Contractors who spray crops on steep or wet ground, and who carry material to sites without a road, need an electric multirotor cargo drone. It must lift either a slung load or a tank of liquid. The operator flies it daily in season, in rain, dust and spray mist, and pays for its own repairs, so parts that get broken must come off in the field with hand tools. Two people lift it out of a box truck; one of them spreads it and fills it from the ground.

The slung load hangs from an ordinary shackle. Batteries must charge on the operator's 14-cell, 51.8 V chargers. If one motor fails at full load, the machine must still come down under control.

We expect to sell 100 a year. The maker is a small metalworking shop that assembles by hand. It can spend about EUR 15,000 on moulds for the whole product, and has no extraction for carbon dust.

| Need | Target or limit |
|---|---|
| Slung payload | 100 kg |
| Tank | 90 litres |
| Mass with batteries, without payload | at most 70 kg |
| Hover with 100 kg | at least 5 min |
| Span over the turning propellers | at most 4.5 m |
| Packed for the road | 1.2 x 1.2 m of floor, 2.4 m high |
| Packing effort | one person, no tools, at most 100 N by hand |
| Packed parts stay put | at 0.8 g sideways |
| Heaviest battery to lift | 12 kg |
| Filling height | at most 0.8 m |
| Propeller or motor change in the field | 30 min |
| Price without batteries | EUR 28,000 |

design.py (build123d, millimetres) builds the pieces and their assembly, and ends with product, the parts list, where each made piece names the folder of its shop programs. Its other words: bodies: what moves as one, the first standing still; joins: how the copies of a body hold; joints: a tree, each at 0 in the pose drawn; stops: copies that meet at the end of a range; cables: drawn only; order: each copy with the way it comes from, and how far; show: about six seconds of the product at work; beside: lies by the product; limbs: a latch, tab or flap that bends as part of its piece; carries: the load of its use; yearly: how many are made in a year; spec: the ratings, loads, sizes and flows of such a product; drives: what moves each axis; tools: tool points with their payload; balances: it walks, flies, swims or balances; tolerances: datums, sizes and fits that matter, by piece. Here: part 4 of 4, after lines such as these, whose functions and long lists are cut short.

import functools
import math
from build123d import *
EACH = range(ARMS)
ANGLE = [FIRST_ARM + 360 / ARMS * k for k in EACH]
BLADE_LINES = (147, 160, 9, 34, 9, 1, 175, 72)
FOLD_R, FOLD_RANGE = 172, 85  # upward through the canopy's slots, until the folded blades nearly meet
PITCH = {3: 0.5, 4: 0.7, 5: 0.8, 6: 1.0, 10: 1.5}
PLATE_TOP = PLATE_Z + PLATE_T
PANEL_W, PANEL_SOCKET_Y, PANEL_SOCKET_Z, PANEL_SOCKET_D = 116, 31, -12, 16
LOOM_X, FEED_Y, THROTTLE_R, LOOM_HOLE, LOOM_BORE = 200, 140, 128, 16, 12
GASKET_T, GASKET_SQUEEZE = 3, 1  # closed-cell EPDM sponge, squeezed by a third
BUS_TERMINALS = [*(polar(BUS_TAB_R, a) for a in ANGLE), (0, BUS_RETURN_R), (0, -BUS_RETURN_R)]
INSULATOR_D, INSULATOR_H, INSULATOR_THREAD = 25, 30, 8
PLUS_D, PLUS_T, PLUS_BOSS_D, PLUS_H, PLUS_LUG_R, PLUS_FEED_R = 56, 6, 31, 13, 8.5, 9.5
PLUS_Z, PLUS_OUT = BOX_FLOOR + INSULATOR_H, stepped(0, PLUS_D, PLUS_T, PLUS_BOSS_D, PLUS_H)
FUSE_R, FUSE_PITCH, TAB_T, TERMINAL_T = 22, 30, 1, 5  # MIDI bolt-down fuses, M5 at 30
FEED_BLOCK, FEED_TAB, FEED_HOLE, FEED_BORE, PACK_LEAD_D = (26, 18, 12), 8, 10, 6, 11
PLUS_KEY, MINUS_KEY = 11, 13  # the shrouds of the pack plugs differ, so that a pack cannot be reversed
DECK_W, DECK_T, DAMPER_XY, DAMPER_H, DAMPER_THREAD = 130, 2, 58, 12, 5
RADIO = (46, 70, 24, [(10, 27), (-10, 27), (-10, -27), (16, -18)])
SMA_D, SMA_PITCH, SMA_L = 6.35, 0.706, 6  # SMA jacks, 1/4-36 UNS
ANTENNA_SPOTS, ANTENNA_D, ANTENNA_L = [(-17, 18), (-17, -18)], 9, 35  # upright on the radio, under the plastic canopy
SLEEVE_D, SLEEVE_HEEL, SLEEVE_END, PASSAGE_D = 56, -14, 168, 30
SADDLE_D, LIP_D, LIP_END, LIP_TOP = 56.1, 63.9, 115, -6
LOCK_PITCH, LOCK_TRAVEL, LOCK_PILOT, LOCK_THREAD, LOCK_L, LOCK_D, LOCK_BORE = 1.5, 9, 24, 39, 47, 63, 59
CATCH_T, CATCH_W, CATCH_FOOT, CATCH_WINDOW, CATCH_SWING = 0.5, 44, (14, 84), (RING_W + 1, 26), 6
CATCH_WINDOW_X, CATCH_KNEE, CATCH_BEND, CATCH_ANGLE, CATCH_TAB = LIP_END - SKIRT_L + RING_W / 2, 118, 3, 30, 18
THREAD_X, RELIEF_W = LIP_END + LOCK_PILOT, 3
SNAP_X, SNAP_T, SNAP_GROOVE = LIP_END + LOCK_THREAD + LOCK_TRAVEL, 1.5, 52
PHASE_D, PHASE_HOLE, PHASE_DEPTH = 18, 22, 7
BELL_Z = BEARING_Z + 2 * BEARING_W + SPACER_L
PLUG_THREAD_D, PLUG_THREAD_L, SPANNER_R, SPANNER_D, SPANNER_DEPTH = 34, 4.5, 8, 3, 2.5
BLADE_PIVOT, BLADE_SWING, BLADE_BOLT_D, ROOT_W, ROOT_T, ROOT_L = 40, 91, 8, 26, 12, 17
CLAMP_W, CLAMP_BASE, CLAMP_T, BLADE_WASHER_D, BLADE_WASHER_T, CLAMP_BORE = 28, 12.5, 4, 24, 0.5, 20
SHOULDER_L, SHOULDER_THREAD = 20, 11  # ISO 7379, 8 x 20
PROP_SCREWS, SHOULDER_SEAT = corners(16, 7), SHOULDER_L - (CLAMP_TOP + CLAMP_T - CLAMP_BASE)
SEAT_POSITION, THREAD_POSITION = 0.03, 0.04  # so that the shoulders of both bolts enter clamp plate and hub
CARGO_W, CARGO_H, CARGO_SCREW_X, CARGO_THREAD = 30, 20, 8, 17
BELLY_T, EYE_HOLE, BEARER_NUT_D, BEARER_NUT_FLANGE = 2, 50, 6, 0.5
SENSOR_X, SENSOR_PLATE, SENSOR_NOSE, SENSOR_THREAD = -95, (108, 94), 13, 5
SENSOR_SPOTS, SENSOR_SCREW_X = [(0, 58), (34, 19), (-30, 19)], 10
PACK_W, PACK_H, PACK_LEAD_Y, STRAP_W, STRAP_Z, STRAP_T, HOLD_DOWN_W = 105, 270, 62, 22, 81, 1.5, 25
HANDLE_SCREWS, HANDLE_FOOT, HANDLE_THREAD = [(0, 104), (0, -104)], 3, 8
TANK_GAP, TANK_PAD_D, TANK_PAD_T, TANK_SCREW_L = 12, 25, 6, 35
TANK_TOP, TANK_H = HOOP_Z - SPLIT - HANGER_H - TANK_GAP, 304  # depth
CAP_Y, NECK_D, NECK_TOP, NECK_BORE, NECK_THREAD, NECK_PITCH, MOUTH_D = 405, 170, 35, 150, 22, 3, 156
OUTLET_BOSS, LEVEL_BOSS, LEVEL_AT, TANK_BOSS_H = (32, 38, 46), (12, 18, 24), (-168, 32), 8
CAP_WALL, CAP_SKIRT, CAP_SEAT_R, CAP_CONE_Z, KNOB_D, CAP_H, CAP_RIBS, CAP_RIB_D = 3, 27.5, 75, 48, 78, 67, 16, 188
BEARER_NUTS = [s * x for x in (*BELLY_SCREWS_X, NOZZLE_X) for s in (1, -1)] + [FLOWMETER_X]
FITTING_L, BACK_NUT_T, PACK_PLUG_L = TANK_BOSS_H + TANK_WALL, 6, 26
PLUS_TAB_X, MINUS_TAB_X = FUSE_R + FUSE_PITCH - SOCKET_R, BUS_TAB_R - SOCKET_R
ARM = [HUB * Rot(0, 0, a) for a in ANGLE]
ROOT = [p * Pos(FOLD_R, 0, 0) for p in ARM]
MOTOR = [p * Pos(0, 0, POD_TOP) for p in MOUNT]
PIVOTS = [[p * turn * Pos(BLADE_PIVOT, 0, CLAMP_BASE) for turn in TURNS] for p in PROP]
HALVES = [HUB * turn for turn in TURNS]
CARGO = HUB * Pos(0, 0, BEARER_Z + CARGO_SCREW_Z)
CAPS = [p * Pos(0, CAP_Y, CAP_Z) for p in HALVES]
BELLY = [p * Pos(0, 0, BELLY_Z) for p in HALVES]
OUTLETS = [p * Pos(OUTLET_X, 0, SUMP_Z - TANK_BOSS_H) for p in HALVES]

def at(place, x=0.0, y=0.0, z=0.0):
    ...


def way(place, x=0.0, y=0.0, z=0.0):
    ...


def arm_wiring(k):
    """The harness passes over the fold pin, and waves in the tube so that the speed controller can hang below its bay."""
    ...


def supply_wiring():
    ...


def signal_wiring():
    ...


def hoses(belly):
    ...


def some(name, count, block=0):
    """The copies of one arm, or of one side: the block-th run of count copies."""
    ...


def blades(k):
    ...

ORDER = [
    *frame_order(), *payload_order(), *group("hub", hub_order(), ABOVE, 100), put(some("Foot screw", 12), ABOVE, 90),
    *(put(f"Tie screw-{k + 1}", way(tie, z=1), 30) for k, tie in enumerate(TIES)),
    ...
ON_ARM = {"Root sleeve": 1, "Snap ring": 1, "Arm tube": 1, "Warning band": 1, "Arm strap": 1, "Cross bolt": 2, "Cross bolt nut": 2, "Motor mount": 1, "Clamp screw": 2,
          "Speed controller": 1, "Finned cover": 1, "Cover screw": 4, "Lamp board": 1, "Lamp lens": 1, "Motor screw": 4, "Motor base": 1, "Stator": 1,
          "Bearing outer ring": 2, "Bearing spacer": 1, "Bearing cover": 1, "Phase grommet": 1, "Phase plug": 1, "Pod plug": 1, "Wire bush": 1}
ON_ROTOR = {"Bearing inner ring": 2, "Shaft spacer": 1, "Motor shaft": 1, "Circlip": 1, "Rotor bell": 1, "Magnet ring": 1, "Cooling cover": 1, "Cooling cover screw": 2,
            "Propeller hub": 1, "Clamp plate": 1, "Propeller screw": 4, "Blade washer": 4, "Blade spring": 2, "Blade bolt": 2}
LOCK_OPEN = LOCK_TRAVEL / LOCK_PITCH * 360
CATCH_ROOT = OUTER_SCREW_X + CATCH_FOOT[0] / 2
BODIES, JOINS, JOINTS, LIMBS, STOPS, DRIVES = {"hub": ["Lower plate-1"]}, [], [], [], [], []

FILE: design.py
for k in EACH:
    n = k + 1
    BODIES[f"arm {n}"] = [c for name, count in ON_ARM.items() for c in some(name, count, k)]
    BODIES[f"lock {n}"] = [f"Lock nut-{n}", f"Lock ring-{n}", f"Drag ring-{n}"]
    BODIES[f"rotor {n}"] = [c for name, count in ON_ROTOR.items() for c in some(name, count, k)]
    JOINS += [[f"{a}-{n}", f"{b}-{n}", how] for a, b, how in (
        ("Arm tube", "Root sleeve", "glue"), ("Warning band", "Arm tube", "glue"), ("Arm strap", "Arm tube", "tie"), ("Motor mount", "Arm tube", "clamp"), ("Lock ring", "Lock nut", "glue"),
        ("Stator", "Motor base", "glue"), ("Magnet ring", "Rotor bell", "glue"), ("Motor shaft", "Rotor bell", "press"), ("Speed controller", "Finned cover", "glue"),
        ("Lamp board", "Motor mount", "glue"), ("Lamp lens", "Motor mount", "glue"),  # silicone, which peels for a change
        ("Phase plug", "Motor base", "glue"), ("Pin key", "Cradle", "press"),
        ("Arm plug", "Arm socket", "press"), ("Pod plug", "Speed controller", "press"), ("Phase plug", "Speed controller", "press"))]  # sprung contacts, undone by hand
    JOINS += [[dowel, f"Cradle-{n}", "press"] for dowel in some("Cradle dowel", 4, k)]
    LIMBS.append({"name": f"catch {n}", "of": f"Lock catch-{n}", "box": [[CATCH_ROOT, -CATCH_W, -CATCH_TAB], [CATCH_KNEE + 2 * CATCH_TAB, CATCH_W, 1]],
                  "at": at(ROOT[k], CATCH_ROOT, 0, -PLATE_TOP - CATCH_T / 2), "axis": way(ARM[k], y=1), "range": [0, CATCH_SWING]})
    JOINTS += [
        {"name": f"fold {n}", "type": "hinge", "on": "hub", "moves": f"arm {n}", "at": at(ROOT[k]), "axis": way(ARM[k], y=-1), "range": [0, FOLD_RANGE],
         "after": {f"catch {n}": CATCH_SWING, f"lock {n}": LOCK_OPEN}, "holds_by": [f"Fold washer-{2 * n}", f"Root sleeve-{n}"]},
        {"name": f"lock {n}", "type": "screw", "on": f"arm {n}", "moves": f"lock {n}", "at": at(ROOT[k], LIP_END), "axis": way(ARM[k], x=1),
         "pitch": LOCK_PITCH, "range": [0, LOCK_OPEN], "after": {f"catch {n}": CATCH_SWING}, "holds_by": [f"Drag ring-{n}", f"Root sleeve-{n}"]},
        {"name": f"rotor {n}", "type": "hinge", "on": f"arm {n}", "moves": f"rotor {n}", "at": at(MOTOR[k], z=BELL_Z), "axis": [0, 0, 1 if k % 2 else -1]}]
    STOPS += [{"joint": f"fold {n}", "at": 0, "between": [f"Root sleeve-{n}", f"Cradle-{n}"]},
              {"joint": f"fold {n}", "at": FOLD_RANGE, "between": [f"Root sleeve-{n}", "Upper plate-1"]},
              {"joint": f"lock {n}", "at": 0, "between": [f"Lock nut-{n}", f"Cradle-{n}"]},
              {"joint": f"lock {n}", "at": LOCK_OPEN, "between": [f"Lock nut-{n}", f"Snap ring-{n}"]}]
    # Direct drive at 0.1 N m per A: 3000 W gives 9.5 N m with 95 A in the phases, and 7350 W gives 16 N m at 3600 rpm with 160 A.
    DRIVES.append({"joint": f"rotor {n}", "by": [f"Stator-{n}", f"Magnet ring-{n}"], "rated": 9.5, "peak": 16, "speed": 3600 * 6, "brake": False})
    for j, copy in enumerate(blades(k)):
        name = f"blade {n}{'ab'[j]}"
        BODIES[name] = [copy]
        JOINTS.append({"name": name, "type": "hinge", "on": f"rotor {n}", "moves": name, "at": at(PIVOTS[k][j], z=BLADE_WASHER_T + ROOT_T / 2), "axis": [0, 0, 1],
                       "range": [-BLADE_SWING, BLADE_SWING], "holds_by": [f"Blade washer-{4 * k + 2 * j + 1}", copy]})
        STOPS += [{"joint": name, "at": s * BLADE_SWING, "between": [copy, f"Propeller hub-{n}"]} for s in (1, -1)]
for n, place in enumerate(CAPS, 1):
    BODIES[f"cap {n}"] = [f"Tank cap-{n}", f"Cap gasket-{n}", f"Vent valve-{n}"]
    JOINS += [[f"Filler neck-{n}", "Tank-1", "weld"], [f"Outlet boss-{n}", "Tank-1", "weld"],  # spin-welded
              [f"Cap gasket-{n}", f"Tank cap-{n}", "press"]]  # pushed in behind the thread
    JOINTS.append({"name": f"cap {n}", "type": "screw", "on": "hub", "moves": f"cap {n}", "at": at(place), "axis": [0, 0, 1], "pitch": NECK_PITCH,
                   "range": [0, 3240], "comes_out": True, "holds_by": [f"Cap gasket-{n}", f"Filler neck-{n}"]})
JOINS += [["Frame half-1", "Frame half-2", "weld"], *([bar, half, "weld"] for bar in some("Crossbar", 2) for half in some("Frame half", 2)),  # TIG
          ["Sensor plate-1", "Crossbar-2", "weld"], ["Level boss-1", "Tank-1", "weld"],
          *([f"{jaw}-{k + 1}", f"Frame half-{1 if k in (0, 3) else 2}", "clamp"] for k in range(4) for jaw in ("Leg foot", "Tank hanger")),
          *([f"{jaw}-{k + 1}", f"Frame half-{k // 2 + 1}", "clamp"] for k in range(4) for jaw in ("Tray post", "Saddle cap")),
          ["Flight controller-1", "Deck-1", "glue"],  # foam tape, as under the other modules
          *([unit, "Upper plate-1", "glue"] for unit in ("Pump driver-1", *some("Power module", 2), "Radio-1", "Bus hub-1")),
          ["Satellite receiver-1", "Mast-1", "glue"], ["Mast-1", "Mast foot-1", "glue"], *([buffer, "Upper plate-1", "glue"] for buffer in some("Canopy buffer", 4)),
          *([nut, f"Bearer-{side + 1}", "crimp"] for side in (0, 1) for nut in some("Bearer nut", len(BEARER_NUTS), side)),
          *([nut, "Belly plate-1", "press"] for nut in some("Pump nut", 8)),
          *([nut, "Busbar-1", "press"] for nut in some("Lug nut", 2) + some("Terminal nut", len(BUS_TERMINALS))),
          *([f"{pole} plug-1", f"{pole} socket-1", "press"] for pole in ("Plus", "Minus")),  # sprung contacts, pulled by hand
          *([f"Tray pad-{k + 1}", f"Battery tray-{k // 2 + 1}", "glue"] for k in range(4)),
          *([f"Battery strap-{n}", f"Battery tray-{n}", "tie"] for n in (1, 2)),
          *([f"Hold-down strap-{n}", f"Battery handle-{n}", "tie"] for n in (1, 2)), ["Hold-down strap-1", "Battery tray-1", "tie"],
          ["Battery strap-1", "Battery-1", "tie"]]  # a hook-and-loop strap that draws the tray's wall and pads onto the pack


def made(name, material, finish, **more):
    return {name: {"folder": name.lower().replace(" ", "_"), "material": material, "finish": finish, **more}}


def bought(name, what, finish=None, grams=None, **more):
    return {name: {"bought": what, **({"finish": finish} if finish else {}), **({"grams": grams} if grams else {}), **more}}


def thread(male, d, pitch, start, end, axis=2):
    point = lambda v: [v * (axis == k) for k in range(3)]
    return {"male": male, "d": d, "pitch": pitch, "from": point(start), "to": point(end)}


def holes(d, spots, start, end):
    return [{"male": False, "d": d, "pitch": PITCH[d], "from": [x, y, start], "to": [x, y, end]} for x, y in spots]


def pivot_holes(d, z, position):
    return [{"at": [s * BLADE_PIVOT, 0, z], "d": d, "position": position} for s in (1, -1)]


AL, AL_HARD, AL_SHEET, BLACK, PLASTIC = "aluminium 6061-T6", "aluminium 7075-T6", "aluminium 5052-H32", "black anodised", "black plastic"
FRAMELESS = "frameless outrunner motor 111 x 15, 36 slots, 42 poles, 95 rpm/V, 51.8 V 3000 W, 7350 W peak"
POLES_KEYED = (("Plus", f"key {PLUS_KEY}"), ("Minus", f"key {MINUS_KEY}, with two data pins"))
SENSOR_HOLES = holes(3, [(SENSOR_SCREW_X, 0), (-SENSOR_SCREW_X, 0)], 0, SENSOR_THREAD)
# Every screw in metal that has no lock nut goes in with threadlocker. The stainless ones are A2-70.
SCREWS = {"ISO4762 M5x14": ("Lower post screw", "Upper post screw", "Foot screw", "Tie lug screw"),
          "ISO4026 M5x10": ("Eye set screw",), "ISO7380 M5x10": ("Panel screw",), "ISO7380 M6x10": ("Lug screw",), "DIN137 M6": ("Lug washer",),
          "ISO7380 M4x8": ("Cooling cover screw", "Handle screw"), "ISO7380 M3x6": ("Deck screw", "Sensor screw"), "ISO4035 M5": ("Tank screw nut",),
          "TAPPING 2.9x9.5": ("Socket screw", "Box lid screw"), "ISO2338 5x10": ("Cradle dowel",), "ISO2338 5x20": ("Pin key",), "ISO4762 M6x12": ("Insulator screw",),
          "ISO7380 M6x12": ("Tie screw",), "ISO4762 M5x60": ("Cross bolt",), "ISO7040 M5": ("Cross bolt nut",), "ISO7380 M5x25": ("Tie bolt",),
          "ISO4762 M4x12": ("Motor screw", "Busbar post screw"), "ISO4762 M5x40": ("Hanger screw",), "ISO4762 M5x16": ("Cargo bar screw",),
          "ISO4762 M5x35": ("Saddle screw",), "ISO7380 M5x12": ("Tray screw",), "ISO4762 M6x10": ("Bearer screw",), "ISO4762 M4x10": ("Belly screw",),
          "ISO4762 M4x8": ("Pump screw",), "ISO4762 M5x30": ("Tank screw",), "ISO4762 M4x16": ("Clamp screw",), "ISO4762 M3x8": ("Cover screw", "Mast foot screw")}
PIECES = {name: entry for piece in [
    *(made(name, AL_HARD, BLACK) for name in ("Lower plate", "Upper plate", "Cradle", "Propeller hub", "Clamp plate")),
    *(made(name, AL, BLACK) for name in ("Hub post", "Panel post", "Motor mount", "Finned cover", "Rotor bell", "Leg foot", "Tank hanger", "Tray post",
                                         "Saddle cap", "Bearer", "Cargo bar", "Tie lug")),
    *(made(name, AL_SHEET, BLACK) for name in ("Socket panel", "Deck", "Cooling cover", "Battery tray", "Belly plate", "Tie")),
    *(made(name, AL, "black paint") for name in ("Frame half", "Crossbar")), made("Sensor plate", AL_SHEET, "black paint"),
    made("Root sleeve", "aluminium 7075-T7351", BLACK, threads=[thread(True, SLEEVE_D, LOCK_PITCH, THREAD_X, SNAP_X, 0)]),
    made("Lock nut", AL_HARD, BLACK, threads=[thread(False, SLEEVE_D, LOCK_PITCH, LOCK_PILOT, LOCK_THREAD, 0)]),
    made("Motor base", AL, BLACK, threads=[thread(False, PLUG_THREAD_D, 1, 0, PLUG_THREAD_L)]),
    made("Bearing cover", AL, BLACK, threads=[thread(True, PLUG_THREAD_D, 1, 0.2, PLUG_THREAD_L)]),
    made("Bearing spacer", AL, "aluminium"), made("Shaft spacer", AL, "aluminium"), made("Mast foot", AL, "aluminium"),
    made("Busbar", "copper", "tin"), made("Plus block", "copper", "tin"), made("Power box", "PA12", PLASTIC),
    made("Lock catch", "stainless spring steel 301", "stainless steel", flexible=True),
    made("Lock ring", AL_HARD, "aluminium"), *(made(name, "stainless steel 420", "stainless steel") for name in ("Fold pin", "Motor shaft")),
    *(made(name, "phenolic laminate", "#3b2a1e plastic") for name in ("Fold washer", "Busbar post", "Mast plate", "Box lid")),
    *(made(name, "acetal (POM)", PLASTIC) for name in ("Blade washer", "Wire bush")),
    made("Canopy", "ASA", "#c41e32 plastic"), made("Lamp lens", "acrylic", "clear"),
    made("Lamp board", "FR4", "white"),
    made("Tank", "HDPE", "#eeece6 plastic"),
    made("Filler neck", "HDPE", "#eeece6 plastic", threads=[thread(True, NECK_D, NECK_PITCH, NECK_TOP - NECK_THREAD, NECK_TOP)]),
    made("Tank cap", "PP", "#dc2630 plastic", threads=[thread(False, NECK_D, NECK_PITCH, 0, CAP_SKIRT - GASKET_T)]),
    made("Cap gasket", "foam", "black rubber"), made("Box gasket", "foam", "black rubber"), made("Tray pad", "rubber EPDM", "black rubber"),
    *(bought(name, size, "stainless steel") for size, names in SCREWS.items() for name in names),
    *(bought(f"Blade {hand}", f"folding propeller blade 43 x 14 {hand}, carbon-filled nylon, one of a balanced pair", "#26282b plastic", 146) for hand in ("CW", "CCW")),
    bought("Propeller screw", "ISO4762 M4x40", "zinc steel"), bought("Pin screw", "ISO4017 M6x20", "zinc steel"),  # class 10.9, as are the cradle screws
    *(bought(name, "ISO4762 M5x14", "zinc steel") for name in ("Lower cradle screw", "Upper cradle screw")),
    bought("Lug nut", "CLINCH M6"), bought("Terminal nut", "CLINCH M5"), bought("Pump nut", "CLINCH M4"),
    bought("Tie nut", "nylon-insert flange nut DIN 6926 M5", "stainless steel", threads=[thread(False, 5, 0.8, 0, 4.7)]),
    bought("Drag ring", "ORING 55x2"), bought("Canopy buffer", "FOOT 16x16"),
    bought("Bearing outer ring", "BEARING 6002"), bought("Bearing inner ring", "BEARING 6002"),
    bought("Blade bolt", "shoulder screw ISO 7379 8 x 20, M6", "stainless steel", threads=[thread(True, 6, 1, -SHOULDER_L, -SHOULDER_L - SHOULDER_THREAD)]),
    bought("Blade spring", "light wave spring washer 8.4 x 16 x 0.3, 1.6 high when free, 40 N/mm", "stainless steel", material="stainless spring steel 301", flexible=True),
    bought("Pin washer", "heavy washer DIN 7349, 6.4 x 17 x 3", "stainless steel"),
    bought("Pin spring", "stack of four conical disc springs DIN 6796 for M6, 6.4 x 14 x 1.5, 8 high when free", "blackened steel"),
    bought("Circlip", "circlip DIN 471 15 x 1", "stainless steel", flexible=True),
    bought("Snap ring", "plain circlip 52 x 58 x 1.5", "blackened steel", material="spring steel", flexible=True),
    bought("Arm tube", "carbon fibre tube 50 x 46, 1220 long, sanded to +-0.1, cross-drilled", "#2a2b2f plastic", 570, material="carbon fibre"),
    bought("Warning band", "self-adhesive vinyl tape 82 wide, two turns", "#f0cf1a plastic", 5, flexible=True),
    bought("Arm strap", "hook-and-loop cinch strap 25 x 700 with a sewn eye", "black fabric", 21, material="fabric", flexible=True),
    bought("Stator", FRAMELESS, "copper", 500), bought("Magnet ring", FRAMELESS, "blackened steel", 220),
    bought("Speed controller", "potted sensorless speed controller 14S, phase current 150 A continuous, 220 A peak, keyed sockets, 12 V lamp output", PLASTIC, 170),
    bought("Arm socket", "sealed keyed two-pole flange socket 60 V 180 A, with M5 terminals", "yellow plastic", 26,
           threads=holes(5, [(PLUS_TAB_X, 0)], PLUS_Z + PLUS_T, PLUS_Z + PLUS_T - TERMINAL_T)),
    *(bought(name, "sealed keyed two-pole plug 60 V 180 A, with signal pins, latch and cable clamp", "yellow plastic", 14) for name in ("Arm plug", "Pod plug")),
    bought("Phase plug", "sealed keyed three-pole blind-mating plug 60 V 180 A", PLASTIC, 18),
    bought("Arm fuse", "bolt-down MIDI fuse 70 V 125 A", PLASTIC, 5),
    bought("Insulator", "standoff insulator 25 x 30, M6", "#8a2a22 plastic", 32,
           threads=[thread(False, 6, 1, 0, INSULATOR_THREAD), thread(True, 6, 1, INSULATOR_H, INSULATOR_H + INSULATOR_THREAD)]),
    *(bought(f"{pole} socket", f"touch-proof anti-spark panel socket, {key}, 60 V 300 A, 600 A for 10 s, M16 x 1", "orange plastic", 22,
             threads=[thread(True, PANEL_SOCKET_D, 1, 0, -20)]) for pole, key in POLES_KEYED),
    *(bought(f"{pole} plug", f"touch-proof plug, {key}, 60 V 300 A, 600 A for 10 s", PLASTIC, 24) for pole, key in POLES_KEYED),
    bought("Socket nut", "plastic back nut M16 x 1", PLASTIC, 2, threads=[thread(False, PANEL_SOCKET_D, 1, 0, BACK_NUT_T)]),
    bought("Cable lug", "tinned cable lug 35 mm2, M6", "tin", 12), bought("Return lug", "tinned ring terminal 1.5 mm2, M5", "tin", 1),
    bought("Feed fuse", "two-way fuse block with M5 tab and minus post, blade fuses 80 V 2 A and 5 A", PLASTIC, 10),
    *(bought(name, "button head screw M5 x 8 with captive spring washer", "stainless steel", threads=[thread(True, 5, 0.8, 0, -7)])
      for name in ("Terminal screw", "Fuse screw", "Feed screw")),
    bought("Busbar screw", "nylon cap screw M4 x 10", "white plastic", material="PA6", threads=[thread(True, 4, 0.7, 0, -10)]),
    bought("Canopy standoff", "hexagon standoff M5 x 15, stud 10", "stainless steel", threads=[thread(True, 5, 0.8, 0, -10), thread(False, 5, 0.8, 15, 3)]),
    bought("Thumb screw", "knurled thumb screw M5 x 10", "stainless steel", threads=[thread(True, 5, 0.8, 0, -10)]),
    bought("Damper", "hollow silicone damper 14 x 12, 0.6 N/mm, M3", "black rubber", 2,
           threads=[thread(True, 3, 0.5, 0, -DAMPER_THREAD), thread(False, 3, 0.5, DAMPER_H, DAMPER_H - DAMPER_THREAD)]),
    *(bought(name, f"rubber grommet {bore} for a {hole} hole", "black rubber", material="rubber") for name, bore, hole in (
        ("Grommet", LOOM_BORE, LOOM_HOLE), ("Phase grommet", PHASE_D, PHASE_HOLE), ("Pack lead seal", PACK_LEAD_D, LOOM_HOLE), ("Feed lead seal", FEED_BORE, FEED_HOLE))),
    bought("Vent valve", "snap-in silicone duckbill valve for a 6 hole", "#dc2630 rubber", material="silicone"),  # lets air in, and no liquid out
    bought("Flight controller", "flight controller 5 V 3 W with two supply inputs, eight throttle outputs, gyros, accelerometers and barometer, IP67", "dark grey paint", 90),
    bought("Power module", "power module 60 V in, 12 V 2 A and 5 V 3 A out, each short-circuit proof, IP67", PLASTIC, 50),
    bought("Radio", "2.4 GHz 12-channel radio and video link 12 V 8 W, with two supply inputs, camera port 12 V limited to 0.5 A, two SMA jacks and fan, IP65", PLASTIC, 75,
           threads=[{"male": True, "d": SMA_D, "pitch": SMA_PITCH, "from": [x, y, RADIO[2]], "to": [x, y, RADIO[2] + SMA_L]} for x, y in ANTENNA_SPOTS]),
    bought("Antenna", "stub antenna 2.4 GHz, 35 long, SMA", PLASTIC, 5, threads=[thread(False, SMA_D, SMA_PITCH, 0, SMA_L)]),
    bought("Pump driver", "two-channel pump driver 60 V 2 x 3 A, IP67", PLASTIC, 40),
    bought("Bus hub", "isolating CAN bus hub, 60 V in, each port 12 V limited to 1 A, IP67", PLASTIC, 50),
    bought("Mast", "carbon fibre tube 8 x 6, 160 long", PLASTIC, 6, material="carbon fibre"),
    bought("Satellite receiver", "satellite receiver and compass 5 V 0.5 W", "#33363d plastic", 45),
    bought("Height radar", "24 GHz height radar 12 V 2 W", "white plastic", 60, threads=SENSOR_HOLES),
    bought("Status lamp", "status lamp 12 V 1 W", "white plastic", 12, threads=SENSOR_HOLES),
    bought("Camera", "wide-angle pilot camera 12 V 2 W", PLASTIC, 40, threads=SENSOR_HOLES),
    bought("Flowmeter", "flowmeter 12 V, union nuts for 8 hose, swivel M4 stud", PLASTIC, 30, threads=[thread(True, 4, 0.7, 0, 10)]),
    bought("Level sensor", "liquid level sensor with face seal, M12 x 1.5, 12 V", PLASTIC, 15, threads=[thread(True, LEVEL_BOSS[0], 1.5, 0, FITTING_L)]),
    bought("Pump", "brushless diaphragm pump 51.8 V 60 W, 5 l/min, flowmeter input, union nuts for 12 and 8 hose", PLASTIC, 330),
    bought("Tank outlet", "swivel tank elbow with face seal and 50-mesh strainer, M32 x 1.5, union nut for 12 hose", PLASTIC, 35,
           threads=[thread(True, OUTLET_BOSS[0], 1.5, 0, FITTING_L)]),
    *(bought(name, f"polyethylene spin-weld boss M{d} x 1.5", "#eeece6 plastic", material="HDPE", threads=[thread(False, d, 1.5, 0, FITTING_L)])
      for name, d in (("Outlet boss", OUTLET_BOSS[0]), ("Level boss", LEVEL_BOSS[0]))),
    bought("Tank screw", "thrust screw M5 x 35 with a swivelling rubber-faced pad 25", "stainless steel", 14,
           threads=[thread(True, 5, 0.8, TANK_PAD_T, TANK_PAD_T + TANK_SCREW_L)]),
    *(bought(name, f"flat fan nozzle with drip stop, swivel {body} with union nuts for 8 hose, M4 stud", PLASTIC, 25, threads=[thread(True, 4, 0.7, 0, 8)])
      for name, body in (("Nozzle", "tee"), ("End nozzle", "elbow"))),
    bought("Bearer nut", "small-flange rivet nut M4", "stainless steel", threads=[thread(False, 4, 0.7, BEARER_NUT_FLANGE, -10)]),
    bought("Cargo eye", "eye bolt DIN 580 M10, 230 kg", "stainless steel", threads=[thread(True, 10, 1.5, 0, -17)]),
    bought("Battery", "lithium polymer pack 14S 51.8 V 28 Ah in a hard case, with 300 A slow fuse, protection board, thermistor and CAN gauge",
           "#b4b6b6 paint", 9210, threads=holes(4, HANDLE_SCREWS, PACK_H, PACK_H - HANDLE_THREAD)),
    bought("Battery handle", "carrying handle 160, two 4.5 holes", PLASTIC, 40),
    bought("Battery strap", "hook-and-loop strap 22 x 1000", "black fabric", 25, material="fabric", flexible=True),
    bought("Hold-down strap", "hook-and-loop cinch strap 25 x 500 with a sewn eye, 600 N", "black fabric", 15, material="fabric", flexible=True),
] for name, entry in piece.items()}


STOW_SWING, STOW_TURN = BLADE_SWING - 0.5, 0.5  # so the blades of neighbouring arms pass when all are folded


def each(joint, value):
    return {f"{joint} {k + 1}": value for k in EACH}


def stowed(share):
    """Locks open, each propeller across its arm and its blades laid in along the tube; share 0 is ready to fly."""
    pose = {}
    for k in EACH:
        turn = (ANGLE[k] + 90 - BLADE_LINES[k] + 90) % 180 - 90
        inward = 1 if round(BLADE_LINES[k] + turn - ANGLE[k] - 90) % 360 == 0 else -1
        pose |= {f"lock {k + 1}": LOCK_OPEN * share, f"rotor {k + 1}": (turn * (1 if k % 2 else -1) + STOW_TURN) * share,
                 f"blade {k + 1}a": STOW_SWING * inward * share, f"blade {k + 1}b": -STOW_SWING * inward * share}
    return pose


product = {
    "name": "Heavy-lift octocopter, 100 kg",
    "yearly": 100,
    "pieces": PIECES, "bodies": BODIES, "joins": JOINS, "joints": JOINTS, "limbs": LIMBS, "stops": STOPS, "drives": DRIVES, "order": ORDER,
    "tools": [{"on": "Cargo eye-1", "at": at(CARGO, z=-CARGO_H / 2 - 35), "payload_kg": 100}],
    "carries": [{"on": ["Cargo eye-1"], "newtons": 1000}, {"on": ["Tank-1"], "newtons": 900}],
    "tolerances": {"Propeller hub": {"features": pivot_holes(BLADE_BOLT_D, CLAMP_BASE - SHOULDER_SEAT / 2, SEAT_POSITION) + pivot_holes(6, CLAMP_BASE / 2, THREAD_POSITION)},
                   "Clamp plate": {"features": pivot_holes(BLADE_BOLT_D, CLAMP_T / 2, SEAT_POSITION)}},
    "balances": True,
    "beside": ["Battery-2", "Plus plug-2", "Minus plug-2"],
    # 51.8 V: two 28 Ah packs in parallel, each fused 300 A slow; together 450 A for six minutes of loaded hover and 1080 A for seconds.
    #   Each pack goes by two 35 mm2 leads and keyed plugs to plus block and busbar; two pins of its minus plug tell the bus hub its current, charge and heat.
    #   To each speed controller: a 125 A fuse of its own, two 8 AWG wires with a keyed 180 A plug at each end, 56 A in hover, 135 A for seconds.
    #   Four feeds, each with its own fuse and cable: the two power modules (2 A each), the pump driver and the bus hub (5 A each).
    #   Pump driver: one cable down each side of the tank to its pump, 1.2 A, and on to that side's flowmeter.
    # Flight rails, from both power modules, of which one suffices: 5 V 3 A to the flight controller, 12 V 2 A to the radio with its fan.
    #   Flight controller: one throttle cable straight to each speed controller, and one cable with 5 V and data to the satellite receiver.
    #   Radio: two antennas on its jacks, and one cable with 12 V and video down the left front leg to the camera.
    # Payload rail, 12 V, made in the bus hub and isolated from the flight rails: level sensor; status lamp and height radar.
    #   With a load on the sling, height is held by barometer and satellites.
    # 12 V, 20 mA, from each speed controller: the lamp board at that arm's tip.
    # The motors have no brakes or encoders. There is no stop button: the pilot disarms by radio, and the pack plugs isolate the aircraft.
    "cables": [*(wire for k in EACH for wire in arm_wiring(k)), *supply_wiring(), *signal_wiring(), *hoses(BELLY[0]), *hoses(BELLY[1])],
    "show": [{"move": each("catch", CATCH_SWING), "seconds": 0.2}, {"move": stowed(1), "seconds": 0.7}, {"move": each("fold", FOLD_RANGE), "seconds": 1.1},
             {"move": each("fold", 0), "seconds": 1.1}, {"move": stowed(0), "seconds": 0.7}, {"move": each("catch", 0), "seconds": 0.2},
             {"move": each("rotor", 1800), "seconds": 2.8, "steady": True}],
    "spec": {"grams": 60000,
             "volts": 51.8, "size": [None, None, 1000],
             "flows": [{"of": "water", "bar": 0.03, "in": at(half, 0, CAP_Y, TANK_TOP + NECK_TOP - 10), "out": at(outlet, z=-10), "bore": 10}
                       for half, outlet in zip(HALVES, OUTLETS)]},  # from each filler to an outlet; pumps and hoses lead on from there
}
